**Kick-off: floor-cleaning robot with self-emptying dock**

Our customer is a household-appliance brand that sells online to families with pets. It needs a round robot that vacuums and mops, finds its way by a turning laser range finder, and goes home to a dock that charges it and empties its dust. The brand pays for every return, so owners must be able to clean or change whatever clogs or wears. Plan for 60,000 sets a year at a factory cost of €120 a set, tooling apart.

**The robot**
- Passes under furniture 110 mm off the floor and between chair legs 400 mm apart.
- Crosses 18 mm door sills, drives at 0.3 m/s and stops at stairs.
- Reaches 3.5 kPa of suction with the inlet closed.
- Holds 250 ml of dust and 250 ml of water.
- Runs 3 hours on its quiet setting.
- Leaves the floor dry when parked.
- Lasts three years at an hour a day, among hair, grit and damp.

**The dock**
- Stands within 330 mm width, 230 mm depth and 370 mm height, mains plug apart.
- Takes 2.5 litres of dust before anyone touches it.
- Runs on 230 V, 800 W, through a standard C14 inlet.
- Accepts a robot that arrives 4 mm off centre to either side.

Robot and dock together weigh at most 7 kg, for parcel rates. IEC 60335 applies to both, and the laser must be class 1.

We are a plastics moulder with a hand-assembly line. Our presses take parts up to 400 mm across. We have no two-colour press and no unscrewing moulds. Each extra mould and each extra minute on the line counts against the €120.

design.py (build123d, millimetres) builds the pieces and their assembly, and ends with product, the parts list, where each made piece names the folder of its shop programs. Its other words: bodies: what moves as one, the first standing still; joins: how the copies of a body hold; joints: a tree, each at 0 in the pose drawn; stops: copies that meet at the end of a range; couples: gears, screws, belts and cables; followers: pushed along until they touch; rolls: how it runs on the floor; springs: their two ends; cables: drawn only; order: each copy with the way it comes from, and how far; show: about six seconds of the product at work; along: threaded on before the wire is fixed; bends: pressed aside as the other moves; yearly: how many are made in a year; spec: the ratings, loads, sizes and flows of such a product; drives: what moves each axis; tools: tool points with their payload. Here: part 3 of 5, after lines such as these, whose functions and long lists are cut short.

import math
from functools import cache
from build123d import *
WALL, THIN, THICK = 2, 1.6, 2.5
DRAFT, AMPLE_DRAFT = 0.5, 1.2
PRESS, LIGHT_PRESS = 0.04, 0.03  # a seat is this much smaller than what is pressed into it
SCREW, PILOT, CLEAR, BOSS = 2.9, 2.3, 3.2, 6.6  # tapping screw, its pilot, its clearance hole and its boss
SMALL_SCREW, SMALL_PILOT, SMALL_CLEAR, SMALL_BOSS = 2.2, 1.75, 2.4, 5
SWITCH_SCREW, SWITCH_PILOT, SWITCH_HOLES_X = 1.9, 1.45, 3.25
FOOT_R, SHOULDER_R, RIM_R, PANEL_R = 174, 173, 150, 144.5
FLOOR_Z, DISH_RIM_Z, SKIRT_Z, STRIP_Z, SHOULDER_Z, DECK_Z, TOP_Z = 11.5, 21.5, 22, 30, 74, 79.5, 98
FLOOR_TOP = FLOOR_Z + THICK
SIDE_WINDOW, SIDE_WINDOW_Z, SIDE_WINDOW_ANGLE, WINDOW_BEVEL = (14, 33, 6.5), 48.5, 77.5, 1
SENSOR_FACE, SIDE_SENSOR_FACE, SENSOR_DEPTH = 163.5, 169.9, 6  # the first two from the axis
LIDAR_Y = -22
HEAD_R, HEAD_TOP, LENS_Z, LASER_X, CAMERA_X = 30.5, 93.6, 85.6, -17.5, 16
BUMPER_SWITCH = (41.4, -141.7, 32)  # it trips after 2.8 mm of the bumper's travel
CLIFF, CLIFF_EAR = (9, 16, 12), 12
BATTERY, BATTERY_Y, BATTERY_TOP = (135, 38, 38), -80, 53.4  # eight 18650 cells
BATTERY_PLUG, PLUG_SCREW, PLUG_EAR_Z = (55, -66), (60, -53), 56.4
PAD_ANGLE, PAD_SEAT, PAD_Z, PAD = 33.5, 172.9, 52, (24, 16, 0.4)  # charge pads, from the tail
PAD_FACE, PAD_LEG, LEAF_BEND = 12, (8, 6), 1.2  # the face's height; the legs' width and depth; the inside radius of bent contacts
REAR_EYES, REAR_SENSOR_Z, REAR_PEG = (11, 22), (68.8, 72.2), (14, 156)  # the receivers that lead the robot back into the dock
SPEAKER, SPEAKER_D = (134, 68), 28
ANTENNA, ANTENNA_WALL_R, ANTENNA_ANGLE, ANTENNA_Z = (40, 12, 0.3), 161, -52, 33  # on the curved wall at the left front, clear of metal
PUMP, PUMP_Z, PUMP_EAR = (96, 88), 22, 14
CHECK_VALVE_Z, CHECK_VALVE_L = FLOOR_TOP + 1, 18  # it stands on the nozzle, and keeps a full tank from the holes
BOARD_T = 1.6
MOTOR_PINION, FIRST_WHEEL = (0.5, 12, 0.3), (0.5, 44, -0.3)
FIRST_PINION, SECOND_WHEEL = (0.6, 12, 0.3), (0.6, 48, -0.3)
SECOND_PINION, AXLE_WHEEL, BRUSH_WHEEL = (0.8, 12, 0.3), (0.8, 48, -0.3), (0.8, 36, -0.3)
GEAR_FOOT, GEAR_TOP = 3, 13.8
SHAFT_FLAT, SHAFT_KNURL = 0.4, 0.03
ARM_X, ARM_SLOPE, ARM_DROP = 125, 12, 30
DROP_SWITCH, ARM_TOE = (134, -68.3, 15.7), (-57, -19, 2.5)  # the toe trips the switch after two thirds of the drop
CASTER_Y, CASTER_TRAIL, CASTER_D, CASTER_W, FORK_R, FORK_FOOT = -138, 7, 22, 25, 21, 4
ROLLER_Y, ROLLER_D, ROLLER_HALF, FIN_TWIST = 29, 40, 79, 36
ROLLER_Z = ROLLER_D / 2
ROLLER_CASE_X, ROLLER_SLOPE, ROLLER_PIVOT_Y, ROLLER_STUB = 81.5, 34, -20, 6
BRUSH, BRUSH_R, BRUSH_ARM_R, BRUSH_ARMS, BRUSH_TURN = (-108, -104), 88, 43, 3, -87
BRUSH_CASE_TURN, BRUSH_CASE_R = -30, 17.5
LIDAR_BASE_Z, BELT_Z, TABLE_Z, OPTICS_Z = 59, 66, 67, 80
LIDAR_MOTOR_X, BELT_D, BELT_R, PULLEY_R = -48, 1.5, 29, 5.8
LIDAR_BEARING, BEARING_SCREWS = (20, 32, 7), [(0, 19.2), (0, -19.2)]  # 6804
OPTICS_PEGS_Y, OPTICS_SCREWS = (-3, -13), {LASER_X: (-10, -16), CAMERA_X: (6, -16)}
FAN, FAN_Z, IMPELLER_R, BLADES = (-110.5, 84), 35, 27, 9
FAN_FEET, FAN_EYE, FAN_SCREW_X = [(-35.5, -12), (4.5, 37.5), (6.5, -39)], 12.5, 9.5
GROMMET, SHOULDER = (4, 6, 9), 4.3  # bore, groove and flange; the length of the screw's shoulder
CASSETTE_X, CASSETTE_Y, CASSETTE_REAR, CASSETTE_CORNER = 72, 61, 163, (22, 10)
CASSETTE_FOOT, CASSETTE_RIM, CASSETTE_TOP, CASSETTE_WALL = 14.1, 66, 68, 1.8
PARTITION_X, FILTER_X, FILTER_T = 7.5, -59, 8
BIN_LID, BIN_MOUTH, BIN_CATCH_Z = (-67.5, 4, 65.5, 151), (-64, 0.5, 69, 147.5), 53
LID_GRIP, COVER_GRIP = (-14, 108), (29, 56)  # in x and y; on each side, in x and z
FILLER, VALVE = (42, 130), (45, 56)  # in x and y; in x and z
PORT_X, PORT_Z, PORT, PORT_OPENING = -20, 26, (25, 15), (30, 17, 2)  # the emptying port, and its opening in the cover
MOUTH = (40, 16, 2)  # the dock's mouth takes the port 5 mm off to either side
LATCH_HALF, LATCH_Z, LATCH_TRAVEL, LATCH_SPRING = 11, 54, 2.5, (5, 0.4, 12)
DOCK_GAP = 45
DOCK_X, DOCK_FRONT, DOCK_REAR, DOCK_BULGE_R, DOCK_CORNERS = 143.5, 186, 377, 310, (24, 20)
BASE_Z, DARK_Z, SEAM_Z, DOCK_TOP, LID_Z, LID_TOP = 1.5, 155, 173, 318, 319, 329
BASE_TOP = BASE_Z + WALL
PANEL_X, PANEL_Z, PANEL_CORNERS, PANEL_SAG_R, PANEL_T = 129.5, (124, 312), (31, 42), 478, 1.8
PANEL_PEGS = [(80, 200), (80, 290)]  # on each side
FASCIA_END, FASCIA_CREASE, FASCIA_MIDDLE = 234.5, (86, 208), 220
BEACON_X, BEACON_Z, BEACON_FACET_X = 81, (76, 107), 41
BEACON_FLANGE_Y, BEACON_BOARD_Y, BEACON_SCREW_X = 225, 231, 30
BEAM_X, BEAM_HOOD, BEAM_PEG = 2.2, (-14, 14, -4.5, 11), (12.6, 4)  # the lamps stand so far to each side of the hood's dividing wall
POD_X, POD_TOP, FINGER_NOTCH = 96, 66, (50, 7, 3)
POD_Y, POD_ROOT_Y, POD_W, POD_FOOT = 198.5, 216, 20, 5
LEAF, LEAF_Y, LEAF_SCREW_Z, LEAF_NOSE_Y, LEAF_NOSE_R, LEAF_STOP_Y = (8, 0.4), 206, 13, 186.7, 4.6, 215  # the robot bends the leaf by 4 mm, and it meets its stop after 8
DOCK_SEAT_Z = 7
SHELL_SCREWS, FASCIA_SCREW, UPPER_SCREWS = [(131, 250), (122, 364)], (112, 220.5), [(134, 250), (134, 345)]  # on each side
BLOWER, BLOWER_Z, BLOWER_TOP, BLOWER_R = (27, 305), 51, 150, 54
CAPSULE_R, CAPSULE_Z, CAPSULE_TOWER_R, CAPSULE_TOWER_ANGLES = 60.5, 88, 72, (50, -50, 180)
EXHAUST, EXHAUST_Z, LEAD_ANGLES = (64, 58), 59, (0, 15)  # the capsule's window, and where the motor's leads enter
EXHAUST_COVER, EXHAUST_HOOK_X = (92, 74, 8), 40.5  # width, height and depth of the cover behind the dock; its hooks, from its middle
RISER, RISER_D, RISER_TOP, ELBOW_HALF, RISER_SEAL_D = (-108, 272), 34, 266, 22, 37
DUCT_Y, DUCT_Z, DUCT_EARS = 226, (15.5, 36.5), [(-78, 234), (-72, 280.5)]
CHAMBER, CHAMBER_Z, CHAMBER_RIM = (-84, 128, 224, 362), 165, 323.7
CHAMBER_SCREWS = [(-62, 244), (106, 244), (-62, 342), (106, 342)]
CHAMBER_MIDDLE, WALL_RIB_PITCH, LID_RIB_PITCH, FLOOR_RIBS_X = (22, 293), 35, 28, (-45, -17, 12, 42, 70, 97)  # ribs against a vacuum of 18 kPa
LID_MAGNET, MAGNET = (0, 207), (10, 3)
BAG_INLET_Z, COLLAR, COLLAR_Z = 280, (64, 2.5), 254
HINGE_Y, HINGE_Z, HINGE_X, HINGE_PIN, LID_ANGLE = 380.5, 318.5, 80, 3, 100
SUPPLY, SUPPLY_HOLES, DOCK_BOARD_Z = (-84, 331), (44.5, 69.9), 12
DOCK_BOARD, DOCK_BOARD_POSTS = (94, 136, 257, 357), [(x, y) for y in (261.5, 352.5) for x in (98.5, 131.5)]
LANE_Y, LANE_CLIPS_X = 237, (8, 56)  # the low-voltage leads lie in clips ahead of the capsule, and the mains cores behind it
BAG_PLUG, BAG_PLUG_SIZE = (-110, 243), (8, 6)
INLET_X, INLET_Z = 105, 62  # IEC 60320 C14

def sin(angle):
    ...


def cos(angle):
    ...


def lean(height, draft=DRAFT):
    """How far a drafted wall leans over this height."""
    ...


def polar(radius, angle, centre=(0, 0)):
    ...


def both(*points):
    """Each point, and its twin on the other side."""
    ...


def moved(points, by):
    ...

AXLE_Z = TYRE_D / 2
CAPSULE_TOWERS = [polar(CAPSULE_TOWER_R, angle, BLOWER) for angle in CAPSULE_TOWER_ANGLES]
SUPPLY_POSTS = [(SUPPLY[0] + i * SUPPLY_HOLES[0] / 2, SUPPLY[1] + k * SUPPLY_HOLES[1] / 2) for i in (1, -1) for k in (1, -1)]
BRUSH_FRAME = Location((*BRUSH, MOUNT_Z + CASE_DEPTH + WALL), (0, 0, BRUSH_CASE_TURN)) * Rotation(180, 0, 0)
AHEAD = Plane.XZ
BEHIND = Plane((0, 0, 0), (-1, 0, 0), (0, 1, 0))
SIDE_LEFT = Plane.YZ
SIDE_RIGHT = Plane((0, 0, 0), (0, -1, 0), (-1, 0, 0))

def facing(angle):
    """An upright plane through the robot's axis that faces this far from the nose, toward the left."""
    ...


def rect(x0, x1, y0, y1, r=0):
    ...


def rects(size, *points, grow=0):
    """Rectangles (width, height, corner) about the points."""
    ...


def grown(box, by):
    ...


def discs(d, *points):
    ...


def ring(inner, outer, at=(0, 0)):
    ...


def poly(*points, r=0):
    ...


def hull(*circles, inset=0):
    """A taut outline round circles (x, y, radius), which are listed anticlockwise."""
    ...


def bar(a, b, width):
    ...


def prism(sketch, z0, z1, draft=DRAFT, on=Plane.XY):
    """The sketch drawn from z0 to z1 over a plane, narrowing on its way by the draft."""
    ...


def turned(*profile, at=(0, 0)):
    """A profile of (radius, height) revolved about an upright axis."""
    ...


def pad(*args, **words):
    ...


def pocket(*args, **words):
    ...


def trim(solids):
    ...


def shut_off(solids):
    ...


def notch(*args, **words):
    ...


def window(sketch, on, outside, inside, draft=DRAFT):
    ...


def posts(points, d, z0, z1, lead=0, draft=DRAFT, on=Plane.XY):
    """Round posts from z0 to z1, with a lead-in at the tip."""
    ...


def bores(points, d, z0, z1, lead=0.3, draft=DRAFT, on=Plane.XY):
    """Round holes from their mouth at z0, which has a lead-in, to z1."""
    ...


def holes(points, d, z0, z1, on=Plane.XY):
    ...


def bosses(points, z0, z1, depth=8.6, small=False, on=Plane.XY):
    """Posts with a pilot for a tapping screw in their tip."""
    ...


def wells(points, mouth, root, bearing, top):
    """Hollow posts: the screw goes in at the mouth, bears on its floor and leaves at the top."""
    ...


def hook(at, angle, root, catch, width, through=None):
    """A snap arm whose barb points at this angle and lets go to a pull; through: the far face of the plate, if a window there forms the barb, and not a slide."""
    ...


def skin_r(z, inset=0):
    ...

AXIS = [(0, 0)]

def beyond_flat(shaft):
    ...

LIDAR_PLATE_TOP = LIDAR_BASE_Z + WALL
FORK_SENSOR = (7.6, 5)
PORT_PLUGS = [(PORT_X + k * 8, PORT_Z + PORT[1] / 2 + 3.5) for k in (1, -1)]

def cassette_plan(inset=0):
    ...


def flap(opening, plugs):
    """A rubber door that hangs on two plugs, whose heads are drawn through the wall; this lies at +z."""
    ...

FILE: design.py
def make_port_flap():
    return flap((PORT_X - PORT[0] / 2, PORT_X + PORT[0] / 2, PORT_Z - PORT[1] / 2, PORT_Z + PORT[1] / 2), PORT_PLUGS)


FILTER_Z = (CASSETTE_FOOT + CASSETTE_WALL, CASSETTE_RIM - 0.1)
FILTER_Y = (BIN_MOUTH[2] + 0.15, BIN_MOUTH[3] - 0.15)
PREFILTER_H = CASSETTE_RIM - FILTER_Z[0] + 0.6  # the lid presses on it


def make_filter():
    with BuildPart() as cartridge:
        pad(rect(FILTER_X - FILTER_T / 2, FILTER_X + FILTER_T / 2, *FILTER_Y), *FILTER_Z, 0)
        pocket(rects((2.6, 5.4), *[(FILTER_X, y) for y in FILTER_Y]), *FILTER_Z, 0)
        for way in (1, -1):  # pleats
            folds = [poly((FILTER_X + way * 4.1, y - 2), (FILTER_X - way * 3, y), (FILTER_X + way * 4.1, y + 2)) for y in (FILTER_Y[0] + 7.5 + 1.25 * way + 5 * k for k in range(14))]
            pocket(Sketch(folds), FILTER_Z[0] + 2, FILTER_Z[1] - 2, 0)
    return cartridge.part


def make_prefilter():
    with BuildPart() as foam:
        pad(rects((FILTER_Y[1] - FILTER_Y[0], PREFILTER_H, 1)), 0, 2, 0)
    return foam.part


LATCH_Y = (CASSETTE_REAR + 0.15, 170.6)
LATCH_BUTTON = (-9, 9, LATCH_Z + 3, LATCH_Z + 9)


def make_cassette_cover():
    foot = CASSETTE_FOOT + 4
    sleeve = (PORT_X - PORT_OPENING[0] / 2 - 1.2, PORT_X + PORT_OPENING[0] / 2 + 1.2, foot + 1.5 - 3.2, PORT_PLUGS[0][1] + 3.4)
    with BuildPart() as cover:
        outside = turned((0, FLOOR_TOP), (skin_r(FLOOR_TOP), FLOOR_TOP), (skin_r(70), 70), (0, 70))
        room = turned((0, FLOOR_Z), (skin_r(FLOOR_Z, WALL), FLOOR_Z), (skin_r(72, WALL), 72), (0, 72))
        pad(rect(-CASSETTE_X - 0.2, CASSETTE_X + 0.2, CASSETTE_FOOT + 0.4, CASSETTE_TOP), 150, 180, 0, BEHIND)
        trim([outside])
        shut_off([room])
        shelf = LATCH_Z - LATCH_SPRING[2]
        ribs = rect(*grown(sleeve, 1.4)) - rect(*sleeve)
        ribs += rect(-LATCH_HALF - 1.8, LATCH_HALF + 1.8, shelf - 1.6, CASSETTE_RIM - 0.5) - rect(-LATCH_HALF - 0.3, LATCH_HALF + 0.3, LATCH_Z - 4, 70) - rect(-2.9, 2.9, shelf, LATCH_Z) - Sketch([rect(k * 4.4, k * 14, shelf, LATCH_Z - 5.5) for k in (1, -1)])
        ribs += rects((1.5, 46), *both((45, 41), (62, 41)))
        tub = prism(cassette_plan(lean(CASSETTE_RIM - 70)), 70, FLOOR_Z)[0]
        add([(solid & turned((0, FLOOR_TOP), (172.9, FLOOR_TOP), (172, 70), (0, 70))) - tub for solid in prism(ribs, -173, -150, on=AHEAD)])
        openings = rects(PORT_OPENING, (PORT_X, PORT_Z)) + rects((22, 16, 6), *both(COVER_GRIP))
        pocket(openings + rect(*grown(LATCH_BUTTON, 0.2)[:2], LATCH_BUTTON[2] - LATCH_TRAVEL - 0.05, LATCH_BUTTON[3] + 0.05, 1), -176, -166, 0, AHEAD)
    return cover.part


def make_latch():
    with BuildPart() as latch:
        pad(rect(-LATCH_HALF, LATCH_HALF, LATCH_Z, CASSETTE_RIM - 0.5, 1), -LATCH_Y[1], -LATCH_Y[0], on=AHEAD)
        pad(poly((LATCH_Y[1] + 0.2, CASSETTE_RIM - 1), (LATCH_Y[1] + 0.2, CASSETTE_TOP + 2.3), (LATCH_Y[1] - 1, CASSETTE_TOP + 2.3), (LATCH_Y[1] - 7, CASSETTE_RIM - 0.6), (LATCH_Y[1] - 7, CASSETTE_RIM - 1)), -7, 7, 0, SIDE_LEFT)
        pad(rect(*LATCH_BUTTON, 1), -LATCH_Y[1], -SHOULDER_R - 0.4, 0, AHEAD)
        pocket(rect(-LATCH_HALF + 1.8, LATCH_HALF - 1.8, LATCH_Z + 1.8, CASSETTE_RIM - 2.2, 1), -LATCH_Y[0], 1.8 - LATCH_Y[1], on=AHEAD)
    return latch.part

# ---------------------------------------------------------------- Dock: skin


def dock_plan(z, inset=0):
    """The dock's outline at this height; its sides widen upward by the draft."""
    inset += lean(DOCK_TOP - z)
    front_r, rear_r = DOCK_CORNERS
    centre, x = (0, DOCK_FRONT + DOCK_BULGE_R), DOCK_X - front_r
    turn = math.degrees(math.asin(x / (DOCK_BULGE_R - front_r)))
    corner, rear = polar(DOCK_BULGE_R - front_r, turn - 90, centre), (DOCK_X - rear_r, DOCK_REAR - rear_r)
    with BuildSketch() as plan:
        with BuildLine():
            ThreePointArc(*(polar(DOCK_BULGE_R - inset, k * turn - 90, centre) for k in (-1, 0, 1)))
            for side in (1, -1):
                front, back = ([(side * px, py) for px, py in (polar(r - inset, a, at) for a in angles)] for r, at, angles in ((front_r, corner, (turn - 90, turn / 2 - 45, 0)), (rear_r, rear, (0, 45, 90))))
                ThreePointArc(*front)
                Line(front[-1], back[0])
                ThreePointArc(*back)
            Line(*both((rear[0], DOCK_REAR - inset)))
        make_face()
    return plan.sketch


def dock_body(top, foot, inset=0):
    return prism(dock_plan(top, inset), top, foot)


def fascia_plan(z, inset=0):
    """The outline of the dock's foot: round corners, shoulders, and a hollow for the robot's tail."""
    shift, r = inset + lean(DOCK_TOP - z), DOCK_CORNERS[0]
    x = DOCK_X - r
    corner = (x, DOCK_FRONT + DOCK_BULGE_R - math.sqrt((DOCK_BULGE_R - r) ** 2 - x ** 2))
    crease = (FASCIA_CREASE[0], FASCIA_CREASE[1] + shift - lean(DOCK_TOP - DARK_Z))
    with BuildSketch() as plan:
        with BuildLine():
            ThreePointArc((-crease[0], crease[1]), (0, FASCIA_MIDDLE + crease[1] - FASCIA_CREASE[1]), crease)
            for side in (1, -1):
                arc = [(side * px, py) for px, py in (polar(r - shift, a, corner) for a in (-82, -41, 0))]
                Line((side * crease[0], crease[1]), arc[0])
                ThreePointArc(*arc)
                Line(arc[-1], (arc[-1][0], 300))
            Line(*both((DOCK_X - shift, 300)))
        make_face()
    return plan.sketch


def make_dock_lower_shell():
    with BuildPart() as shell:
        add(dock_body(SEAM_Z, BASE_TOP))
        shut_off(dock_body(SEAM_Z, BASE_TOP, THICK))
        notch(rect(-160, 160, 170, FASCIA_END + 1.6), BASE_TOP, DARK_Z + 0.2)
        for x, y in both(*SHELL_SCREWS):  # lugs for the base's screws
            ends = (x, y), (1.2 * x, y + 0.1 * (y - 250))
            notch(bar(*ends, BOSS + 0.6) & dock_plan(BASE_TOP, THICK - 0.3), BASE_TOP, DOCK_SEAT_Z)
            pad(bar(*ends, BOSS) & dock_plan(DOCK_SEAT_Z, 1), DOCK_SEAT_Z, DOCK_SEAT_Z + 8)
        bores(both(*SHELL_SCREWS), PILOT, DOCK_SEAT_Z, DOCK_SEAT_Z + 8)
        rear = DOCK_REAR - lean(DOCK_TOP - INLET_Z)
        window(rects((2.4, 50, 1.1), *[(-BLOWER[0] + 5 * k, EXHAUST_Z) for k in range(-6, 7)]), BEHIND, rear + 3, rear - 4)  # exhaust; these slots also keep fingers out while the felt is changed
        window(rects((2.5, 8.6), *moved(both((EXHAUST_HOOK_X - 1.2, 0)), (-BLOWER[0], EXHAUST_Z))), BEHIND, rear + 3, rear - 4, 0)  # hooks of the exhaust's cover
        window(rects((27.5, 32, 2), (-INLET_X, INLET_Z)), BEHIND, rear + 3, rear - 4, 0)
    return shell.part


def knuckle(xs, width, outline):
    for x in xs:
        pad(outline, x - width / 2, x + width / 2, 0, SIDE_LEFT)


def hinge_holes(d):
    for on in (SIDE_LEFT, SIDE_RIGHT):
        window(discs(d, (HINGE_Y * on.x_dir.Y, HINGE_Z)), on, HINGE_X + 18, HINGE_X - 18, 0)


def make_dock_upper_shell():
    foot = SEAM_Z + 0.4
    with BuildPart() as shell:
        add(dock_body(DOCK_TOP, foot))
        add(dock_body(foot + WALL, SEAM_Z - 4, THICK + 0.15))  # spigot
        add(dock_body(DOCK_TOP, foot + WALL, THICK), mode=Mode.SUBTRACT)
        add(dock_body(foot + WALL, SEAM_Z - 4, THICK + 1.75), mode=Mode.SUBTRACT)
        for x, y in both(*UPPER_SCREWS):
            pad(bar((x, y), (1.2 * x, y), 9) & dock_plan(SEAM_Z, THICK + 1), SEAM_Z - 4, SEAM_Z - 1.5, 0)
        holes(both(*UPPER_SCREWS), CLEAR, SEAM_Z - 4, SEAM_Z - 1.5)
        outline = poly((DOCK_REAR - 1, HINGE_Z - 9), (HINGE_Y + 3.2, HINGE_Z - 2), (HINGE_Y + 3.2, HINGE_Z + 1.4), (HINGE_Y + 1.4, HINGE_Z + 3.2), (HINGE_Y - 1.4, HINGE_Z + 3.2), (HINGE_Y - 3.1, HINGE_Z + 1.4), (HINGE_Y - 3.1, DOCK_TOP), (DOCK_REAR - 1, DOCK_TOP))
        knuckle([side * HINGE_X + k * 8.2 for side in (1, -1) for k in (1, -1)], 4, outline)
        hinge_holes(HINGE_PIN - PRESS)
        window(discs(4.2, *both(*PANEL_PEGS)), AHEAD, -180, -204, 0)
    return shell.part


def make_dock_lid():
    width, height, depth = FINGER_NOTCH
    with BuildPart() as lid:
        pad(dock_plan(DOCK_TOP), LID_Z, LID_TOP, 1)
        fillet(lid.edges().group_by(Axis.Z)[-1], 2.6)
        pocket(dock_plan(DOCK_TOP, WALL) - rect(-width / 2 - 2, width / 2 + 2, 170, DOCK_FRONT + depth + 2), LID_Z, LID_TOP - WALL, 1)
        notch(poly((-width / 2, LID_Z), (width / 2, LID_Z), (width / 2 - 5, LID_Z + height), (5 - width / 2, LID_Z + height)), 2 - DOCK_FRONT, -DOCK_FRONT - depth, 0, AHEAD)
        pad(rects((1.3, 126), *moved([(k * LID_RIB_PITCH, 0) for k in range(-3, 4)], CHAMBER_MIDDLE)), LID_TOP - WALL, LID_TOP - WALL - 12)
        pad(ring(MAGNET[0] + 0.15, MAGNET[0] + 2.7, LID_MAGNET), LID_TOP - WALL, LID_TOP - WALL - 2, 0)
        pad(rects((1.5, 11), *[(side * HINGE_X + k * 5, DOCK_REAR - 6.5) for side in (1, -1) for k in (1, -1)]), LID_TOP - WALL, LID_Z + 0.5)  # gussets ahead of the knuckles
        heel = ((HINGE_Y - DOCK_REAR + 0.08) + 10 * cos(LID_ANGLE)) / sin(LID_ANGLE)
        outline = poly((DOCK_REAR - 1, LID_Z), (HINGE_Y - 2.8, LID_Z), (HINGE_Y - 2.8, HINGE_Z - 1.3), (HINGE_Y - 1.3, HINGE_Z - 2.9), (HINGE_Y + 1.5, HINGE_Z - 2.9), (HINGE_Y + 10, HINGE_Z - heel), (HINGE_Y + 10, LID_Z), (HINGE_Y + 1.5, HINGE_Z + 3.4), (DOCK_REAR - 1, HINGE_Z + 6))
        knuckle((HINGE_X, -HINGE_X), 12, outline)  # its heel stops the lid
        hinge_holes(HINGE_PIN + 0.15)
    return lid.part


def make_dock_panel():
    foot, top = PANEL_Z
    centre = DOCK_FRONT + DOCK_BULGE_R
    with BuildPart() as panel:
        with BuildSketch() as outline:
            add(rect(-PANEL_X, PANEL_X, 0, top) & discs(2 * PANEL_SAG_R, (0, foot + PANEL_SAG_R)))
            fillet(outline.vertices().group_by(Axis.Y)[-1], PANEL_CORNERS[0])
            fillet(outline.vertices().filter_by_position(Axis.Y, foot + 5, foot + 30), PANEL_CORNERS[1])
        face, back = (turned((0, 100), (DOCK_BULGE_R + t - lean(DOCK_TOP - 100), 100), (DOCK_BULGE_R + t, DOCK_TOP), (0, DOCK_TOP), at=(0, centre)) for t in (PANEL_T, 0))
        pad(outline.sketch, -220, -180, 0, AHEAD)
        trim([face])
        fillet(panel.faces().sort_by(Axis.Y)[0].edges(), 1)
        shut_off([back & prism(rect(-150, 150, 110, DOCK_TOP - 2), -225, -180, 0, AHEAD)[0]])
        for x, z in both(*PANEL_PEGS):
            wall = centre - math.sqrt((DOCK_BULGE_R - lean(DOCK_TOP - z)) ** 2 - x ** 2)
            posts([(x, z)], 4, 0.9 - wall, -wall - 3.5, 0.5, on=AHEAD)
    return panel.part


def beacon_facets(shift=0):
    """The window's plan: a middle facet and two that turn inward."""
    wing, middle = FASCIA_CREASE[1] + 0.75 + shift, FASCIA_MIDDLE + 0.5 + shift
    return poly((-BEACON_X - 7, wing), (-BEACON_FACET_X, middle), (BEACON_FACET_X, middle), (BEACON_X + 7, wing), (BEACON_X + 7, 240), (-BEACON_X - 7, 240))


BEACON = (-BEACON_X, BEACON_X, *BEACON_Z)


def make_dock_fascia():
    pods = [(x, (POD_FOOT + POD_TOP) / 2) for x in (POD_X, -POD_X)]
    with BuildPart() as fascia:
        pad(fascia_plan(DARK_Z), DARK_Z - 0.15, BASE_TOP)
        pocket(rect(-160, 160, FASCIA_END, 320), 0, SEAM_Z, 0)
        pad(rects((POD_W, POD_TOP - POD_FOOT, 7), *pods), -POD_ROOT_Y, -POD_Y, 2, AHEAD)
        shut_off(prism(fascia_plan(DARK_Z + 2, WALL), DARK_Z + 2, BASE_TOP - 2))
        pocket(rects((POD_W - 3.6, POD_TOP - POD_FOOT - 3.6, 5.2), *pods), -POD_ROOT_Y - 3, -POD_Y - WALL, 2, AHEAD)
        inside = prism(fascia_plan(DARK_Z, 1), DARK_Z, BASE_TOP)[0]
        add(prism(rect(*grown(BEACON, 1.8), 2), -200, -BEACON_FLANGE_Y, on=AHEAD)[0] & inside)  # collar of the window
        for x, y in both(FASCIA_SCREW):
            add(prism(rect(x - 3.5, x + 3.5, DOCK_SEAT_Z - 0.1, DOCK_SEAT_Z + 10), -205, -y - 3.5, on=AHEAD)[0] & inside)
        pocket(rect(*grown(BEACON, 0.3), 0.6), -200, -BEACON_FLANGE_Y - 1, on=AHEAD)
        pocket(rects(MOUTH, (PORT_X, PORT_Z), grow=3.1), -210, -230, 0, AHEAD)
        bosses(both((POD_X, LEAF_SCREW_Z)), -POD_Y - WALL, -LEAF_Y, 6.6, True, AHEAD)
        pocket(rects((LEAF[0] + 5.4, 11), *both((POD_X, PAD_Z))), -POD_Y, -POD_Y - WALL, 0, AHEAD)
        window(discs(PILOT - 0.05, *[(x, -y) for x, y in both(FASCIA_SCREW)]), Plane((0, 0, 0), (1, 0, 0), (0, 0, -1)), 0, -DOCK_SEAT_Z - 8.4, 0)
    return fascia.part


def make_beacon_window():
    middle = sum(BEACON_Z) / 2
    with BuildPart() as glass:
        add(prism(rect(*BEACON, 0.5), -BEACON_FLANGE_Y, -200, on=AHEAD)[0] & prism(beacon_facets(), 0, DARK_Z, 0)[0])
        pad(rect(*grown(BEACON, 2), 1), -BEACON_FLANGE_Y, -BEACON_FLANGE_Y - THIN, 0, AHEAD)
        add(prism(rect(*grown(BEACON, -THIN), 0.5), -BEACON_FLANGE_Y - THIN, -200, on=AHEAD)[0] & prism(beacon_facets(THIN), 0, DARK_Z, 0)[0], mode=Mode.SUBTRACT)
        bosses(both((BEACON_SCREW_X, middle)), -FASCIA_MIDDLE - 1.5, -BEACON_BOARD_Y, 6, True, AHEAD)
    return glass.part


BEAM_HOOD_DEPTH = BEACON_BOARD_Y - FASCIA_MIDDLE - 2.6


def make_beacon_hood():
    depth = BEAM_HOOD_DEPTH
    with BuildPart() as hood:  # it parts the left beam from the right one but for 2 degrees to each side
        pad(rect(*BEAM_HOOD, 1) - Sketch([rect(side * (BEAM_X - 0.3), side * 10.8, BEAM_HOOD[2] + 1.5, BEAM_HOOD[3] - 1.5) for side in (1, -1)]), depth, depth - 1.2, 0)
        pad(rect(-0.65, 0.65, -2, BEAM_HOOD[3] - 0.2) + rects((2.4, 12), *both(BEAM_PEG)), depth - 1.2, 0)
        posts(both(BEAM_PEG), 2, 0, -BOARD_T, 0.3, 0)
    return hood.part


# ---------------------------------------------------------------- Dock: inside

DECK_TOP = DARK_Z + WALL
CUP_T = 5
EXHAUST_WALL_Y = DOCK_REAR - THICK - lean(DOCK_TOP - EXHAUST_Z)
LEAD_PLANES = [Plane(Pos(BLOWER) * facing(90 + angle).location) for angle in LEAD_ANGLES]


def lead_ways():
    """Where the capsule's halves meet, they close on the grommets of the motor's leads."""
    for plane in LEAD_PLANES:
        holes([(0, CAPSULE_Z)], GROMMET[1] - 0.2, CAPSULE_R - 2, CAPSULE_R + 4, plane)


def make_dock_base():
    with BuildPart() as base:
        outline = (dock_plan(BASE_TOP) & rect(-160, 160, 260, 400)) + fascia_plan(BASE_TOP)
        pad(outline, BASE_Z, BASE_TOP, 0)
        pad((dock_plan(BASE_TOP, THICK + 0.2) - dock_plan(BASE_TOP, THICK + 1.6)) & (rect(-160, 160, 262, 350) + rect(-105, 105, 350, 400)), BASE_TOP, BASE_TOP + 3, 0)
        pad(ring(2 * CAPSULE_R, 2 * CAPSULE_R + 5.4, BLOWER), BASE_TOP, CAPSULE_Z)
        pocket(rects((EXHAUST[0], 25), (BLOWER[0], BLOWER[1] + CAPSULE_R - 3)), CAPSULE_Z, CAPSULE_Z - EXHAUST[1])
        lead_ways()
        posts([BLOWER], 46.6, BASE_TOP, BLOWER_Z + 6)
        bores([BLOWER], 42.1, BLOWER_Z + 6, BLOWER_Z - CUP_T)
        bores([BLOWER], 42.4, BASE_Z, BLOWER_Z - CUP_T - WALL, 0)
        pad(Sketch([bar(polar(22.5, a, BLOWER), polar(CAPSULE_R + 1, a, BLOWER), 1.5) for a in range(30, 360, 60)]), BASE_TOP, BASE_TOP + 14)
        posts(CAPSULE_TOWERS, 13, BASE_TOP, CAPSULE_Z - 10)
        bores(CAPSULE_TOWERS, 9.4, BASE_Z, CAPSULE_Z - 12)
        bosses(CAPSULE_TOWERS, CAPSULE_Z - 10, CAPSULE_Z)
        wells(both(*SHELL_SCREWS, FASCIA_SCREW), BASE_Z, BASE_TOP, DOCK_SEAT_Z - 2.2, DOCK_SEAT_Z)
        bosses(DUCT_EARS, BASE_TOP, DUCT_Z[0])
        pad(rects((24, 1.5), (PORT_X, DUCT_Y + 5), RISER), BASE_TOP, DUCT_Z[0])
        bosses(SUPPLY_POSTS + DOCK_BOARD_POSTS, BASE_TOP, DOCK_BOARD_Z)
        pad(rects((2.2, 9), *both(*[(POD_X + k * 3.1, LEAF_STOP_Y + 4.1) for k in (1, -1)])), BASE_TOP, PAD_Z + 2)  # stops behind the contacts
        clips = [(x, LANE_Y) for x in LANE_CLIPS_X]
        pad(rects((2.2, 7), *clips), BASE_TOP, 53)
        pocket(rects((4, 2.6), *clips), 53, 39.5)
    return base.part


def make_motor_deck():
    with BuildPart() as deck:
        pad(dock_plan(DARK_Z, THICK + 0.25), DARK_Z, DECK_TOP, 0)
        pad(ring(2 * CAPSULE_R + 0.1, 2 * CAPSULE_R + 5.3, BLOWER), DARK_Z, CAPSULE_Z)
        pad(ring(2 * BLOWER_R + 6.1, 2 * BLOWER_R + 9, BLOWER), DARK_Z, BLOWER_TOP - 6)
        pad(ring(46, 50, BLOWER) + ring(58, 62, BLOWER), DECK_TOP, CHAMBER_Z - 3)
        wells(CAPSULE_TOWERS, DECK_TOP, DARK_Z, CAPSULE_Z + 2.2, CAPSULE_Z)
        bosses(CHAMBER_SCREWS, DECK_TOP, CHAMBER_Z)
        bosses(both(*UPPER_SCREWS), DECK_TOP, SEAM_Z - 4)
        pad(rects((250, 1.4), (0, 228)) + rects((1.4, 26), *both((0, 214), (45, 214))), DECK_TOP, CHAMBER_Z - 2)
        bores([BLOWER], 46, DECK_TOP, DARK_Z, draft=0)
        bores([RISER], RISER_D + 0.6, DECK_TOP, DARK_Z, 0.8, 0)
        pocket(rects(BAG_PLUG_SIZE, BAG_PLUG, grow=0.1), DARK_Z, DECK_TOP, 0)
        lead_ways()
    return deck.part


def make_motor_foot_cup():
    with BuildPart() as cup:
        add(turned((6, -CUP_T), (20.9, -CUP_T), (21, 9), (14.6, 9), (14.6, 0), (6, 0)))
    return cup.part


def make_motor_head_cup():
    with BuildPart() as cup:
        add(turned((21, 0), (BLOWER_R, 0), (BLOWER_R, -10), (BLOWER_R + 3, -10), (BLOWER_R + 3, CUP_T + 0.8), (21, CUP_T + 0.8)))
    return cup.part


def duct_plan(inset=0, beyond=0):
    half, wide = (RISER_D - 4) / 2 + WALL, MOUTH[0] / 2 + WALL - inset
    run = hull((PORT_X, DUCT_Y + 10, half), (*RISER, RISER_D / 2 + 2.5), inset=inset) & rect(-160, 0, DUCT_Y + 4 + inset, 400)
    flare = [(wide, DUCT_Y - beyond), (wide, DUCT_Y + 5 - inset / 2), (half - inset - 3, DUCT_Y + 14 - inset / 2)]
    return run + poly(*[(PORT_X + x, y) for x, y in flare], *[(PORT_X - x, y) for x, y in reversed(flare)])


def make_duct_floor():
    with BuildPart() as duct:
        pad(duct_plan(), DUCT_Z[0], PORT_Z, AMPLE_DRAFT)
        notch(duct_plan(WALL, 2), PORT_Z, DUCT_Z[0] + WALL, AMPLE_DRAFT)
        pad(duct_plan(1.2) - duct_plan(WALL, 2), PORT_Z, PORT_Z + 1, 0)  # tongue of the welded joint
        for ear, way in zip(DUCT_EARS, (1, -1)):
            pad(bar(ear, (ear[0] + 2 * way, ear[1] + 7 * way), 9), DUCT_Z[0], DUCT_Z[0] + WALL, 0)
        holes(DUCT_EARS, CLEAR, DUCT_Z[0], DUCT_Z[0] + WALL)
    return duct.part


def make_duct_roof():
    with BuildPart() as duct:
        pad(duct_plan(), DUCT_Z[1], PORT_Z, AMPLE_DRAFT)
        notch(duct_plan(WALL, 2), PORT_Z, DUCT_Z[1] - WALL, AMPLE_DRAFT)
        notch(duct_plan(1.15, 2), PORT_Z, PORT_Z + 1.1, 0)
        posts([RISER], RISER_D + 4.8, DUCT_Z[1], DUCT_Z[1] + 12, draft=AMPLE_DRAFT)
        bores([RISER], RISER_D + 0.55, DUCT_Z[1] + 12, DUCT_Z[1], 0.6, AMPLE_DRAFT)
        holes([RISER], RISER_D - 4, DUCT_Z[1] - WALL, DUCT_Z[1])
    return duct.part


def make_riser():
    with BuildPart() as tube:
        pad(ring(RISER_D - 4, RISER_D), 0, RISER_TOP - DUCT_Z[1], 0)
    return tube.part


def make_mouth_seal():
    at = (PORT_X, PORT_Z)
    with BuildPart() as seal:
        pad(rects(MOUTH, at, grow=3) - rects(MOUTH, at), -DUCT_Y, -205, 0, AHEAD)
        holes([(0, DOCK_GAP - 3.2)], 2 * skin_r(PORT_Z), 0, 50)  # the robot squeezes it by so much
    return seal.part


ELBOW_X = CHAMBER[0] - 1
ELBOW_PEGS = [(RISER[1] + way * (ELBOW_HALF + 0.5), BAG_INLET_Z) for way in (1, -1)]
ELBOW_FOOT = RISER_TOP - 8


def make_elbow():
    half, foot = ELBOW_HALF, ELBOW_FOOT
    outline = (RISER[1] - half, RISER[1] + half, foot, BAG_INLET_Z + half)
    with BuildPart() as elbow:
        pad(rect(*outline, 3), ELBOW_X, RISER[0] - half - 1, on=SIDE_LEFT)
        chamfer(elbow.faces().sort_by(Axis.X)[0].edges(), 1)
        pad(rect(*grown(outline, 3), 6), ELBOW_X, ELBOW_X - WALL, 0, SIDE_LEFT)
        pocket(rect(*grown(outline, -WALL), 1), ELBOW_X, RISER[0] - half + 1, on=SIDE_LEFT)
        posts(ELBOW_PEGS, 2, ELBOW_X, ELBOW_X + 1.2, 0.3, 0, SIDE_LEFT)
        window(discs(RISER_SEAL_D, (RISER[0], -RISER[1])), Plane((0, 0, 0), (1, 0, 0), (0, 0, -1)), 5 - foot, -foot - 3, 0)
    return elbow.part


def make_riser_seal():
    groove, lip = RISER_SEAL_D / 2, RISER_D / 2 - 0.3
    with BuildPart() as seal:  # its funnel finds the riser as the chamber is lowered, and its lip grips it
        add(turned((groove + 0.8, -5), (groove + 2, -5), (groove + 2, 0.1), (groove, 0.1), (groove, WALL + 0.35), (groove + 0.7, WALL + 0.35), (groove - 0.6, 5.5), (lip, 5.5), (lip, 3), (lip + 0.5, -1)))
    return seal.part


def make_exhaust_seal():
    with BuildPart() as seal:  # it leads the capsule's air straight to the vents, past boards and supply; the shell's wall lies at z = 0
        pad(rects((*EXHAUST, 2), grow=6) - rects((*EXHAUST, 2)), 0, 22, 0)
        holes([(0, EXHAUST_WALL_Y - BLOWER[1])], 2 * CAPSULE_R + 2, -50, 50, AHEAD)
    return seal.part


def inlet_wall(z):
    """Where the inside of the chamber's inlet wall lies at this height."""
    return CHAMBER[0] + WALL - 0.05 + lean(CHAMBER_RIM - z)


COLLAR_X, MAGNET_Z = inlet_wall(BAG_INLET_Z) + 2, LID_TOP - WALL - MAGNET[1]
BAG_SWITCH = (inlet_wall(COLLAR_Z - 8), RISER[1] + 2, COLLAR_Z - 6)


def make_bag_chamber():
    floor, flange, y, half = CHAMBER_Z + WALL, DOCK_TOP - 1, RISER[1], COLLAR[0] / 2
    with BuildPart() as chamber:
        pad(rect(*CHAMBER, 14), flange, CHAMBER_Z)
        pad(dock_plan(flange, THICK + 0.3), flange, flange - WALL, 0)
        pad(rect(*CHAMBER, 14), flange, CHAMBER_RIM)
        pad(rect(ELBOW_X - 1, CHAMBER[0] + 1.5, y - ELBOW_HALF - 4, y + ELBOW_HALF + 4), flange - WALL, RISER_TOP - 12)
        long_walls = [(CHAMBER_MIDDLE[0] + k * WALL_RIB_PITCH, wall) for k in range(-2, 3) for wall in CHAMBER[2:]]
        pad(rects((3.7, 20), *long_walls) + rects((20, 3.7), *[(CHAMBER[1], CHAMBER_MIDDLE[1] + k * WALL_RIB_PITCH / 2) for k in (1, -1)]), flange - WALL, CHAMBER_Z)
        pocket(rect(*grown(CHAMBER, -WALL + 0.05), 12), CHAMBER_RIM, floor)
        posts([LID_MAGNET], MAGNET[0] + 3.4, flange, MAGNET_Z - 1)
        bores([LID_MAGNET], MAGNET[0] + 0.15, MAGNET_Z - 1, MAGNET_Z - MAGNET[1] - 0.2, 0.2)
        bores([LID_MAGNET], MAGNET[0] - 0.4, flange - WALL, MAGNET_Z - MAGNET[1] - 1.8, 0)
        for way in (1, -1):  # rails for the bag's collar
            rail = prism(rect(CHAMBER[0] - 1, COLLAR_X + COLLAR[1] + 3, y + way * (half - 4), y + way * (half + 3)), floor, BAG_INLET_Z + 10)[0]
            add(rail & prism(rect(*grown(CHAMBER, -1), 13), flange, CHAMBER_Z)[0])
        pocket(rect(CHAMBER[0] + WALL + 0.1, COLLAR_X + COLLAR[1] + 0.62, y - half - 0.9, y + half + 0.9), flange, floor)
        stops = prism(rects((8, 2.6), *[(COLLAR_X - 1.4, y + way * 22) for way in (1, -1)]), floor, COLLAR_Z)
        add([stop & prism(rect(*grown(CHAMBER, -1), 13), flange, CHAMBER_Z)[0] for stop in stops])
        pad(rects((1.4, CHAMBER[3] - CHAMBER[2] - 4.6), *[(x, CHAMBER_MIDDLE[1]) for x in FLOOR_RIBS_X]) - discs(71.4, BLOWER), floor, floor + 8)  # the air passes under the bag between these
        pad(ring(70.4, 73.4, BLOWER), floor, floor + 3)
        holes([BLOWER] + [polar(r, 360 * k / n, BLOWER) for r, n in ((9, 6), (18, 12)) for k in range(n)], 7, CHAMBER_Z, floor)
        holes(CHAMBER_SCREWS, CLEAR, CHAMBER_Z, floor)
        holes([(CHAMBER[0] + 5.5, y + 16)], 2.4, CHAMBER_Z, floor)  # the switch's lead is potted in this hole
        window(rect(-y - ELBOW_HALF - 5, ELBOW_HALF + 5 - y, RISER_TOP - 13, BAG_INLET_Z + ELBOW_HALF + 6), SIDE_RIGHT, 4 - ELBOW_X, -ELBOW_X, 0)
        window(discs(2.1, *[(-peg, z) for peg, z in ELBOW_PEGS]), SIDE_RIGHT, 4 - ELBOW_X, -ELBOW_X - 1.4, 0)
        window(discs(RISER_D - 2, (-y, BAG_INLET_Z)), SIDE_RIGHT, 4 - ELBOW_X, -CHAMBER[0] - 3.5, 0)
    return chamber.part


def make_lid_gasket():
    with BuildPart() as gasket:
        pad(rect(*grown(CHAMBER, 2.5), 16) - rect(*grown(CHAMBER, -4.5), 9.5), 0, 5, 0)
    return gasket.part


def make_chamber_gasket():
    with BuildPart() as gasket:
        pad(ring(45, 63), 0, 4, 0)
    return gasket.part


def make_inlet_gasket():
    with BuildPart() as gasket:
        pad(ring(RISER_D - 2, RISER_D + 6), 0, 3, 0)
    return gasket.part


def make_motor_filter():
    with BuildPart() as foam:
        pad(discs(70.4), 0, 8, 0)
    return foam.part


def make_exhaust_filter():
    with BuildPart() as felt:
        pad(rects((*EXHAUST, 2)), 0, 3, 0)
    return felt.part


def make_exhaust_cover():
    width, height, depth = EXHAUST_COVER
    inside, outline, felt = depth - WALL, (width, height, 5), (*EXHAUST, 2)
    with BuildPart() as cover:  # it holds the felt on the outside of the shell's slots; the shell's wall lies at z = 0
        pad(rects(outline), 0, depth, 1)
        pocket(rects(outline, grow=-WALL), 0, inside, 1)
        pad(rects(felt, grow=2) - rects(felt, grow=0.3), inside, 0.1)
        pad(rects(felt, grow=1) - rects(felt, grow=-1.5), inside, 3, 0)  # presses on the felt's rim
        pocket(rects((3, 50, 1.4), *[(5 * k, 0) for k in range(-5, 6)]), depth, inside)
        for way, angle in ((1, 0), (-1, 180)):
            hook((way * EXHAUST_HOOK_X, 0), angle, inside, -THICK - 0.1, 8, depth)
    return cover.part


LEAF_FOOT, LEAF_HEAD = LEAF_SCREW_Z - 4.5, (PAD_Z + 4, PAD_Z - 4, POD_Y + 3)  # the nose's top, its foot and the end of its tail


def make_dock_contact():
    (width, t), (top, foot, tail) = LEAF, LEAF_HEAD
    half = width / 2 + LEAF_BEND
    with BuildPart() as leaf:  # a tab at its head is bent forward into a nose that is round in plan, and so lies on the slanting pad along a line
        with BuildSketch(Plane.XY.offset(foot)):
            for k, mode in ((t, Mode.ADD), (0, Mode.SUBTRACT)):
                with BuildSketch(mode=Mode.PRIVATE) as loop:
                    add(rect(-half - k, half + k, LEAF_NOSE_Y + t - k, LEAF_Y + k))
                    fillet(loop.vertices().group_by(Axis.Y)[0], LEAF_NOSE_R + k)
                    fillet(loop.vertices().group_by(Axis.Y)[-1], LEAF_BEND + k)
                add(loop.sketch, mode=mode)
            add(rect(-width, 0, tail, LEAF_Y + 1), mode=Mode.SUBTRACT)
        extrude(amount=top - foot)
        pad(rect(-width / 2, width / 2, LEAF_FOOT, top), -LEAF_Y, -LEAF_Y - t, 0, AHEAD)
        holes([(0, LEAF_SCREW_Z)], SMALL_CLEAR, 1 - LEAF_Y, -LEAF_Y - 1, AHEAD)
    return leaf.part


def make_dock_board():
    with BuildPart() as board:
        pad(rect(*DOCK_BOARD, 2), 0, BOARD_T, 0)
        holes(DOCK_BOARD_POSTS, CLEAR, 0, BOARD_T)
    return board.part


def make_beacon_board():
    with BuildPart() as board:
        pad(rects((2 * BEACON_SCREW_X + 12, 22, 2)), 0, BOARD_T, 0)
        holes(both((BEACON_SCREW_X, 0)), SMALL_CLEAR, 0, BOARD_T)
        holes(both(BEAM_PEG), 2.1, 0, BOARD_T)
    return board.part


# ---------------------------------------------------------------- Bought parts, at their catalogue sizes


def pan_screw(d, length, head, height, pointed):
    tip = [(0, -length), (0.1 * d, -length), (d / 2, 0.8 * d - length)] if pointed else [(0, -length), (0.38 * d, -length), (d / 2, 0.12 * d - length)]
    with BuildPart() as screw:
        add(turned(*tip, (d / 2, 0), (head / 2, 0), (head / 2, 0.55 * height), (0.32 * min(head, 2 * d), height), (0, height)))
        pocket(rects((d, 0.22 * d)) + rects((0.22 * d, d)), height, 0.45 * height, 0)
    return screw.part


def make_dowel(d, length):
    with BuildPart() as pin:
        add(turned((0, 0), (0.4 * d, 0), (d / 2, d / 10), (d / 2, length - d / 10), (0.4 * d, length), (0, length)))
    return pin.part


def make_bush(bore, outside, length, flange):
    with BuildPart() as bush:
        add(turned((bore / 2, WALL), (flange / 2, WALL), (flange / 2, 0), (outside / 2, 0), (outside / 2, 2.3 - length), (outside / 2 - 0.3, 2 - length), (bore / 2, 2 - length)))
    return bush.part


def make_ring(inner, outer, height):
    with BuildPart() as part:
        pad(ring(inner, outer), 0, height, 0)
    return part.part


def make_outer_ring():
    with BuildPart() as race:
        pad(ring(24.3, LIDAR_BEARING[1]), 0, LIDAR_BEARING[2], 0)
        chamfer(race.edges().filter_by(GeomType.CIRCLE).group_by(SortBy.RADIUS)[-1], 0.3)
    return race.part


def make_motor(size, encoder=False):
    can, length, boss, boss_h, shaft, _, screws, thread = size
    with BuildPart() as motor:
        add(turned((0, boss_h), (boss / 2, boss_h), (boss / 2, 0), (can / 2 - 0.8, 0), (can / 2, -0.8), (can / 2, 0.15 * length - length), (can / 2 - 0.5, 0.15 * length - length), (can / 2 - 0.5, -length), (0, -length)))
        holes([(0, screws), (0, -screws)], thread, 0, -4)
        if encoder:
            posts(AXIS, can - 2, -length, -length - BOARD_T, draft=0)
            pad(rects((4, 12), (10, 0)), -length - BOARD_T, -length - 6, 0)
        else:
            pad(rects((0.4, 2.8), *both((can / 3, 0))), -length, -length - 2.5, 0)
            posts(AXIS, boss, -length, -length - 1.2, draft=0)
        holes(AXIS, shaft + 0.04, boss_h, -length - BOARD_T if encoder else 2 - length)
    return motor.part


def make_motor_shaft(size, encoder=False, knurled=False):
    _, length, _, _, shaft, reach, _, _ = size
    with BuildPart() as rotor:
        posts(AXIS, shaft, -length - 2.2 if encoder else 2.2 - length, reach, 0.2, 0)
        if knurled:
            posts(AXIS, shaft + SHAFT_KNURL, reach - 3.4, reach - 0.4, draft=0)
        else:
            pocket(beyond_flat(shaft), GEAR_FOOT - 0.5, reach, 0)
        if encoder:
            posts(AXIS, 13, -length - 2.2, -length - 5, draft=0)
    return rotor.part


def make_fan_stator():
    with BuildPart() as stator:
        add(turned((1.52, 1.6), (4.5, 1.6), (4.5, 0), (15, 0), (15, -14), (18, -14), (18, -15.6), (0, -15.6), (0, -14), (7.4, -14), (7.4, -4.5), (1.52, -4.5)))
        holes(both((FAN_SCREW_X, 0)), 2.5, 0, -4.2)
    return stator.part


def make_fan_rotor():
    with BuildPart() as rotor:
        add(turned((0, -13.8), (7, -13.8), (7, -4.7), (1.5, -4.7), (1.5, 10.4), (1.2, 10.7), (0, 10.7)))
    return rotor.part


def make_grommet():
    bore, groove, flange = (d / 2 for d in GROMMET)
    with BuildPart() as grommet:
        add(turned((bore, 1.5), (flange, 1.5), (flange, 0), (groove, 0), (groove, -1.5), (flange, -1.5), (flange, -3), (bore, -3)))
    return grommet.part


def make_shoulder_screw():
    with BuildPart() as screw:
        add(pan_screw(SCREW, SHOULDER + 6.5, 8, 2.4, True))
        posts(AXIS, GROMMET[0], 0, -SHOULDER, draft=0)
    return screw.part


SWITCH_HINGE, SWITCH_T, LEVER_L, LEVER_REST, LEVER_PRESSED = (-5.4, 5.3), 5.8, 20.5, 12.5, 1.5  # it trips at 4.5 degrees


def make_switch():
    with BuildPart() as case:
        pad(rect(-6.4, 6.4, -1.5, 5), 0, SWITCH_T, 0)
        pad(rects((0.5, 3.5), (-5.08, -3.25), (0, -3.25), (5.08, -3.25)), 2.3, 3.5, 0)
        holes(both((SWITCH_HOLES_X, 0)), 2, 0, SWITCH_T)
        holes([SWITCH_HINGE], 1.3, 1.2, 4.6)
        pocket(rect(-5.4, 6.4, 4.9, 5.1), 1.2, 4.6, 0)
    return case.part


def make_switch_lever():
    with BuildPart() as lever:  # about its hinge
        pad(discs(1.2) + rect(0, LEVER_L, -0.15, 0.15), 1.3, 4.5, 0)
    return lever.part


BLADES_AT = [(2.4 * k, 0) for k in range(-2, 3)]


def make_battery():
    socket, top = (BATTERY_PLUG[0], BATTERY_PLUG[1] - BATTERY_Y), BATTERY[2] / 2
    with BuildPart() as pack:
        pad(rects((*BATTERY[1:], 9.2)), -BATTERY[0] / 2, BATTERY[0] / 2, 0, SIDE_LEFT)
        pad(rects((14, 9), socket), top - 9, top, 0)
        pocket(rects((0.7, 4.4), *moved(BLADES_AT, socket)), top, top - 6.5, 0)
    return pack.part


def make_battery_plug():
    ear, z = (PLUG_SCREW[0] - BATTERY_PLUG[0], PLUG_SCREW[1] - BATTERY_PLUG[1]), PLUG_EAR_Z - BATTERY_TOP
    with BuildPart() as plug:
        pad(rects((13.8, 8.8, 1.9)), 0, z + THIN, 0)
        pad(bar((ear[0] - 2, 0), ear, 6), z, z + THIN, 0)
        holes([ear], SMALL_CLEAR, z, z + THIN)
        pad(rects((0.6, 4), *BLADES_AT), 0, -6, 0)
    return plug.part


def make_magnet():
    with BuildPart() as magnet:
        posts(AXIS, MAGNET[0], 0, MAGNET[1], draft=0)
        chamfer(magnet.edges().filter_by(GeomType.CIRCLE), 0.15)
    return magnet.part


def make_cliff_sensor():
    with BuildPart() as sensor:
        pad(rects(CLIFF[:2]), 0, CLIFF[2], 0)
        pad(bar((0, 0), (0, CLIFF_EAR), 6), CLIFF[2] - 1.5, CLIFF[2], 0)
        holes([(0, CLIFF_EAR)], SMALL_CLEAR, 0, CLIFF[2])
        holes([(0, 4), (0, -4)], 4.6, 0, 2)
    return sensor.part


def make_front_sensor():
    with BuildPart() as sensor:  # it looks along +z
        pad(rects((46, 18, 2)), 0, -BOARD_T, 0)
        pad(rects((26, 10, 1)), 0, 3.4, 0)
        posts([(x, 0) for x in (-8, 0, 8)], 5, 3.4, 6, 0.8, 0)
        pad(rects((13, 5), (0, 6)), -BOARD_T, -SENSOR_DEPTH, 0)
        holes(both((19, 0)), SMALL_CLEAR, 0, -BOARD_T)
    return sensor.part


def make_rear_sensor():
    (near, far), (foot, top) = REAR_EYES, REAR_SENSOR_Z
    with BuildPart() as sensor:  # two receivers, each at the back of a hood
        pad((rect(-far, far, 150, 180) - rect(-near, near, 162, 180)) & discs(2 * SHOULDER_R - 0.2), foot, top, 0)
        holes(both(REAR_PEG), 2.05, foot, top)
        pocket(rects((6, 2.2), *both(((near + far) / 2, (foot + top) / 2))), 175, 166, 0, BEHIND)
    return sensor.part


def make_wall_sensor():
    with BuildPart() as sensor:  # it looks along +z
        pad(rects((12, 28, 2)), 0, -7, 0)
        holes([(0, 7), (0, -7)], 6, 0, -1.5)
    return sensor.part


def make_optics(x, width, lens):
    with BuildPart() as module:
        pad(rects((width, 2 * (LENS_Z - OPTICS_Z), 1), (x, LENS_Z)), 0, HEAD_R, 0, AHEAD)
        trim(prism(discs(2 * HEAD_R - 4.8), TABLE_Z, HEAD_TOP, 0))
        pad(bar((x, OPTICS_SCREWS[x][1]), OPTICS_SCREWS[x], 5), OPTICS_Z, OPTICS_Z + 1.5, 0)
        holes([OPTICS_SCREWS[x]], SMALL_CLEAR, OPTICS_Z, OPTICS_Z + 1.5)
        holes([(x, y) for y in OPTICS_PEGS_Y], 2.02, OPTICS_Z, OPTICS_Z + 2.3)
        holes([(x, LENS_Z)], lens, 16, HEAD_R, AHEAD)
    return module.part


def make_index_sensor():
    with BuildPart() as sensor:
        pad(rects(FORK_SENSOR, (-1, 0)), LIDAR_BASE_Z - 2, TABLE_Z - 3.6, 0)
        pocket(rects((2.6, 6)), LIDAR_PLATE_TOP + 0.3, TABLE_Z, 0)
    return sensor.part


def make_speaker():
    with BuildPart() as speaker:
        add(turned((0, 1.6), (4, 1.8), (12, 0.6), (12, 0), (SPEAKER_D / 2, 0), (SPEAKER_D / 2, 1.4), (11, 3.2), (6.75, 3.2), (6.75, 5), (0, 5)))
    return speaker.part

def make_antenna():
    length, height, t = ANTENNA
    foot, top, half = ANTENNA_Z - height / 2, ANTENNA_Z + height / 2, math.degrees(length / 2 / ANTENNA_WALL_R)
    low, high = (ANTENNA_WALL_R + lean(z - FLOOR_TOP) for z in (foot, top))
    with BuildPart() as antenna:  # a flat foil, as it lies bent on its wall
        add(turned((low - t, foot), (low, foot), (high, top), (high - t, top)))
        trim(prism(poly((0, 0), *(polar(2 * ANTENNA_WALL_R, ANTENNA_ANGLE + k * half) for k in (1, -1))), foot, top, 0))
    return antenna.part


def make_pump():
    with BuildPart() as pump:
        pad(rect(-10, 10, -18, 4, 2), -6, 12, 0)
        posts([(0, 3)], 17, -4, -28, 1, 0, AHEAD)
        posts(both((5, 6)), 3.6, 18, 24, 0.4, 0, AHEAD)
        pad(bar((-PUMP_EAR, 0), (PUMP_EAR, 0), 6), 0, 1.6, 0)
        holes(both((PUMP_EAR, 0)), SMALL_CLEAR, 0, 1.6)
    return pump.part


def make_check_valve():
    with BuildPart() as valve:  # its socket goes over the nozzle, and the hose onto its upper end
        add(turned((0, 0), (3.2, 0), (3.2, 7), (4.5, 7), (4.5, 12), (2, 12), (2, CHECK_VALVE_L), (0, CHECK_VALVE_L)))
        holes(AXIS, 4, 0, 6)
        holes(AXIS, 2, 6, 9)
        holes(AXIS, 2, 11, CHECK_VALVE_L)
    return valve.part


def make_blower():
    top = BLOWER_TOP - BLOWER_Z
    with BuildPart() as motor:
        add(turned((0, 0), (15, 0), (15, 12), (39, 14), (39, top - 32), (BLOWER_R, top - 32), (BLOWER_R, top), (18, top), (18, top - 1), (BLOWER_R - 1, top - 1), (BLOWER_R - 1, top - 31),
                   (38, top - 31), (38, 15.5), (13, 13.5), (4.02, 13.5), (4.02, 3), (0, 3)))
        pad(ring(42, 77) & rect(-40, 40, -22, 22), 32, 58, 0)  # the field's laminations
        pad(rects((18, 11), *both((43, 0))), 18, 28, 0)  # brush holders
        pocket(rect(-14, 14, 16, 28), -45, 45, 0, AHEAD)
    return motor.part


def make_blower_rotor():
    top = BLOWER_TOP - BLOWER_Z
    with BuildPart() as rotor:
        add(turned((0, 3.1), (4, 3.1), (4, 13.7), (12, 13.7), (12, 29), (20.5, 31), (20.5, 59), (4, 62), (4, top - 14), (48, top - 14), (48, top - 13), (6, top - 13), (4, top - 5), (0, top - 5)))
        pad(Sketch([bar(polar(18, 40 * k), polar(47, 40 * k - 40), 1) for k in range(9)]), top - 13, top - 4, 0)
        pad(ring(35, 96), top - 4, top - 3, 0)
    return rotor.part


def make_bag():
    box = (COLLAR_X + 9, CHAMBER[1] - 8, CHAMBER[2] + 8, CHAMBER[3] - 8)
    with BuildPart() as bag:
        pad(rect(*box, 16), CHAMBER_Z + WALL + 8.1, DOCK_TOP - 6, 0)
        fillet(bag.edges().group_by(Axis.Z)[-1], 12)
        posts([(RISER[1], BAG_INLET_Z)], RISER_D + 4, COLLAR_X + COLLAR[1], box[0] + 2, draft=0, on=SIDE_LEFT)
        room = prism(rect(*grown(box, -0.6), 15.4), CHAMBER_Z + WALL + 8.7, DOCK_TOP - 6.6, 0)[0]
        add(room.fillet(11.4, room.edges().group_by(Axis.Z)[-1]), mode=Mode.SUBTRACT)
        holes([(RISER[1], BAG_INLET_Z)], RISER_D + 2, COLLAR_X, box[0] + 4, SIDE_LEFT)
    return bag.part


def make_bag_collar():
    y, half = RISER[1], COLLAR[0] / 2
    with BuildPart() as collar:
        card = rect(y - half, y + half, COLLAR_Z, BAG_INLET_Z + 26, 2) + rect(y - 22, y + 22, BAG_INLET_Z, DOCK_TOP + 1, 9)
        pad(card - rects((28, 7, 3.4), (y, DOCK_TOP - 6)), COLLAR_X, COLLAR_X + COLLAR[1], 0, SIDE_LEFT)
        holes([(y, BAG_INLET_Z)], RISER_D - 2, COLLAR_X - 2, COLLAR_X + 3, SIDE_LEFT)
    return collar.part


def make_power_supply():
    with BuildPart() as supply:  # its mains plug lies at +y
        pad(rects((50.8, 76.2)), 0, BOARD_T, 0)
        holes(moved(SUPPLY_POSTS, (-SUPPLY[0], -SUPPLY[1])), 3.2, 0, BOARD_T)
        pad(rects((26, 24, 1)), BOARD_T, 25, 0)
        posts([(8, 21), (8, -20), (-6, -20)], 11, BOARD_T, 21, 0.6, 0)
        pad(rects((12, 7), (0, 33), (0, -33)), BOARD_T, 11, 0)
    return supply.part


def make_bag_plug():
    half = BAG_PLUG_SIZE[0] / 2
    with BuildPart() as plug:  # the deck's underside lies at z = 0
        pad(rects(BAG_PLUG_SIZE), -7, 13, 0)
        pad(rects(BAG_PLUG_SIZE, grow=1.5), -1.2, 0, 0)
        for side in (1, -1):
            pad(poly((side * half, WALL + 0.1), (side * (half + 0.7), WALL + 0.1), (side * half, WALL + 4)), -1.5, 1.5, 0, AHEAD)
    return plug.part


def make_inlet():
    with BuildPart() as inlet:
        pad(rects((31, 36, 2)), 0, 3, 0)
        pad(rects((27.1, 31.6, 2.3)), 0, -24, 0)
        pocket(poly((-12.3, -3.3), (12.3, -3.3), (12.3, 8.3), (7.3, 13.3), (-7.3, 13.3), (-12.3, 8.3)), 3, -13.5, 0)
        pins = (-7, 3), (7, 3), (0, 7)
        pad(rects((2, 4), *pins), -13.5, 1.5, 0)
        pad(rects((0.8, 6.3), *pins), -24, -32, 0)
        pocket(rects((24, 8), (0, -10.2)) - rects((23, 7), (0, -10.2)), 3, 1.5, 0)
        for side in (1, -1):
            pad(poly((side * 13.25, -THICK - 0.1), (side * 14.4, -THICK - 0.1), (side * 13.25, -9)), -4, 4, 0, AHEAD)
    return inlet.part


def make_foot():
    with BuildPart() as foot:
        add(turned((0, 0), (6, 0), (5, -BASE_Z), (0, -BASE_Z)))
    return foot.part


# ---------------------------------------------------------------- Places

OVER = Rotation(180, 0, 0)
SIDES = (1, -1)  # left, right


def at(points, z=0, frame=Location(), turn=0):
    return [frame * Location((*p, z), (0, 0, turn)) for p in points]


def over(places):
    """The same places, upside down: for a screw that points up."""
    return [place * OVER for place in places]


def on(plane, distance, points=AXIS):
    return at(points, distance, plane.location)


def on_arms(points, z=0):
    """Places on the left arm and then on the right one, each turned along its train."""
    frames = {side: Plane((side * ARM_X, 0, AXLE_Z), (0, side, 0), (side, 0, 0)).location for side in SIDES}
    return [place for side in SIDES for place in at([(side * u, v) for u, v in points], z, frames[side], 90 + side * (90 - ARM_SLOPE))]


def on_roller_case(points, z=0):
    return at(points, z, SIDE_LEFT.location * Pos(ROLLER_Y, ROLLER_Z, ROLLER_CASE_X), 180 - ROLLER_SLOPE)


def on_roller(x):
    return on_roller_case(AXIS, x - ROLLER_CASE_X)


def on_brush_case(points, z=0, turn=0):
    return at(points, z, BRUSH_FRAME, turn)


def lever(switch, angle):
    return switch * Location((*SWITCH_HINGE, 0), (0, 0, angle))


def ratio(wheel, pinion):
    return wheel[1] / pinion[1]


LIDAR, FAN_FRAME, CASTER, BLOWER_FRAME = Pos(0, LIDAR_Y), Pos(FAN), Pos(0, CASTER_Y), Pos(*BLOWER, BLOWER_Z)
BRUSH_HUB = Location(BRUSH, BRUSH_TURN)
FIRST_STAGE, SECOND_STAGE = ratio(FIRST_WHEEL, MOTOR_PINION), ratio(SECOND_WHEEL, FIRST_PINION)
BRUSH_TURNS = [BRUSH_CASE_TURN - BRUSH_TURN]
for stage in (ratio(BRUSH_WHEEL, SECOND_PINION), SECOND_STAGE, FIRST_STAGE):
    BRUSH_TURNS.append(-stage * BRUSH_TURNS[-1])
CASTER_AXIS = SIDE_LEFT.location * Pos(CASTER_Y - CASTER_TRAIL, CASTER_D / 2)
LIDAR_MOTOR = LIDAR * Pos(LIDAR_MOTOR_X, 0, LIDAR_BASE_Z)
WINDOW_ANGLES = [side * SIDE_WINDOW_ANGLE for side in SIDES]
SWITCHES = [Pos(DROP_SWITCH) * Location((0, 0, SWITCH_T), (0, 180, 0)), Pos(-DROP_SWITCH[0], *DROP_SWITCH[1:]),
            Pos(BUMPER_SWITCH) * Pos(Z=SWITCH_T) * OVER, Location((-BUMPER_SWITCH[0], *BUMPER_SWITCH[1:]), (0, 0, 180)), Pos(BAG_SWITCH) * SIDE_LEFT.location]
LEVERS = [lever(switch, angle) for switch, angle in zip(SWITCHES, (*[LEVER_REST] * 4, LEVER_PRESSED))]
LATCH_MIDDLE = sum(LATCH_Y) / 2


def on_wall(y, z, way):
    """The cassette's front (-1) or rear (1) wall at this height, where it leans by its draft; local z points ahead."""
    return Pos(0, y - way * lean(CASSETTE_RIM - z), z) * Rotation(90 - way * DRAFT, 0, 0) * Pos(0, -z)


VALVE_FRAME = on_wall(CASSETTE_Y, VALVE[1], -1) * Pos(VALVE) * OVER
EXHAUST_FRAME = Pos(BLOWER[0], EXHAUST_WALL_Y, EXHAUST_Z) * Rotation(90 - DRAFT, 0, 0)
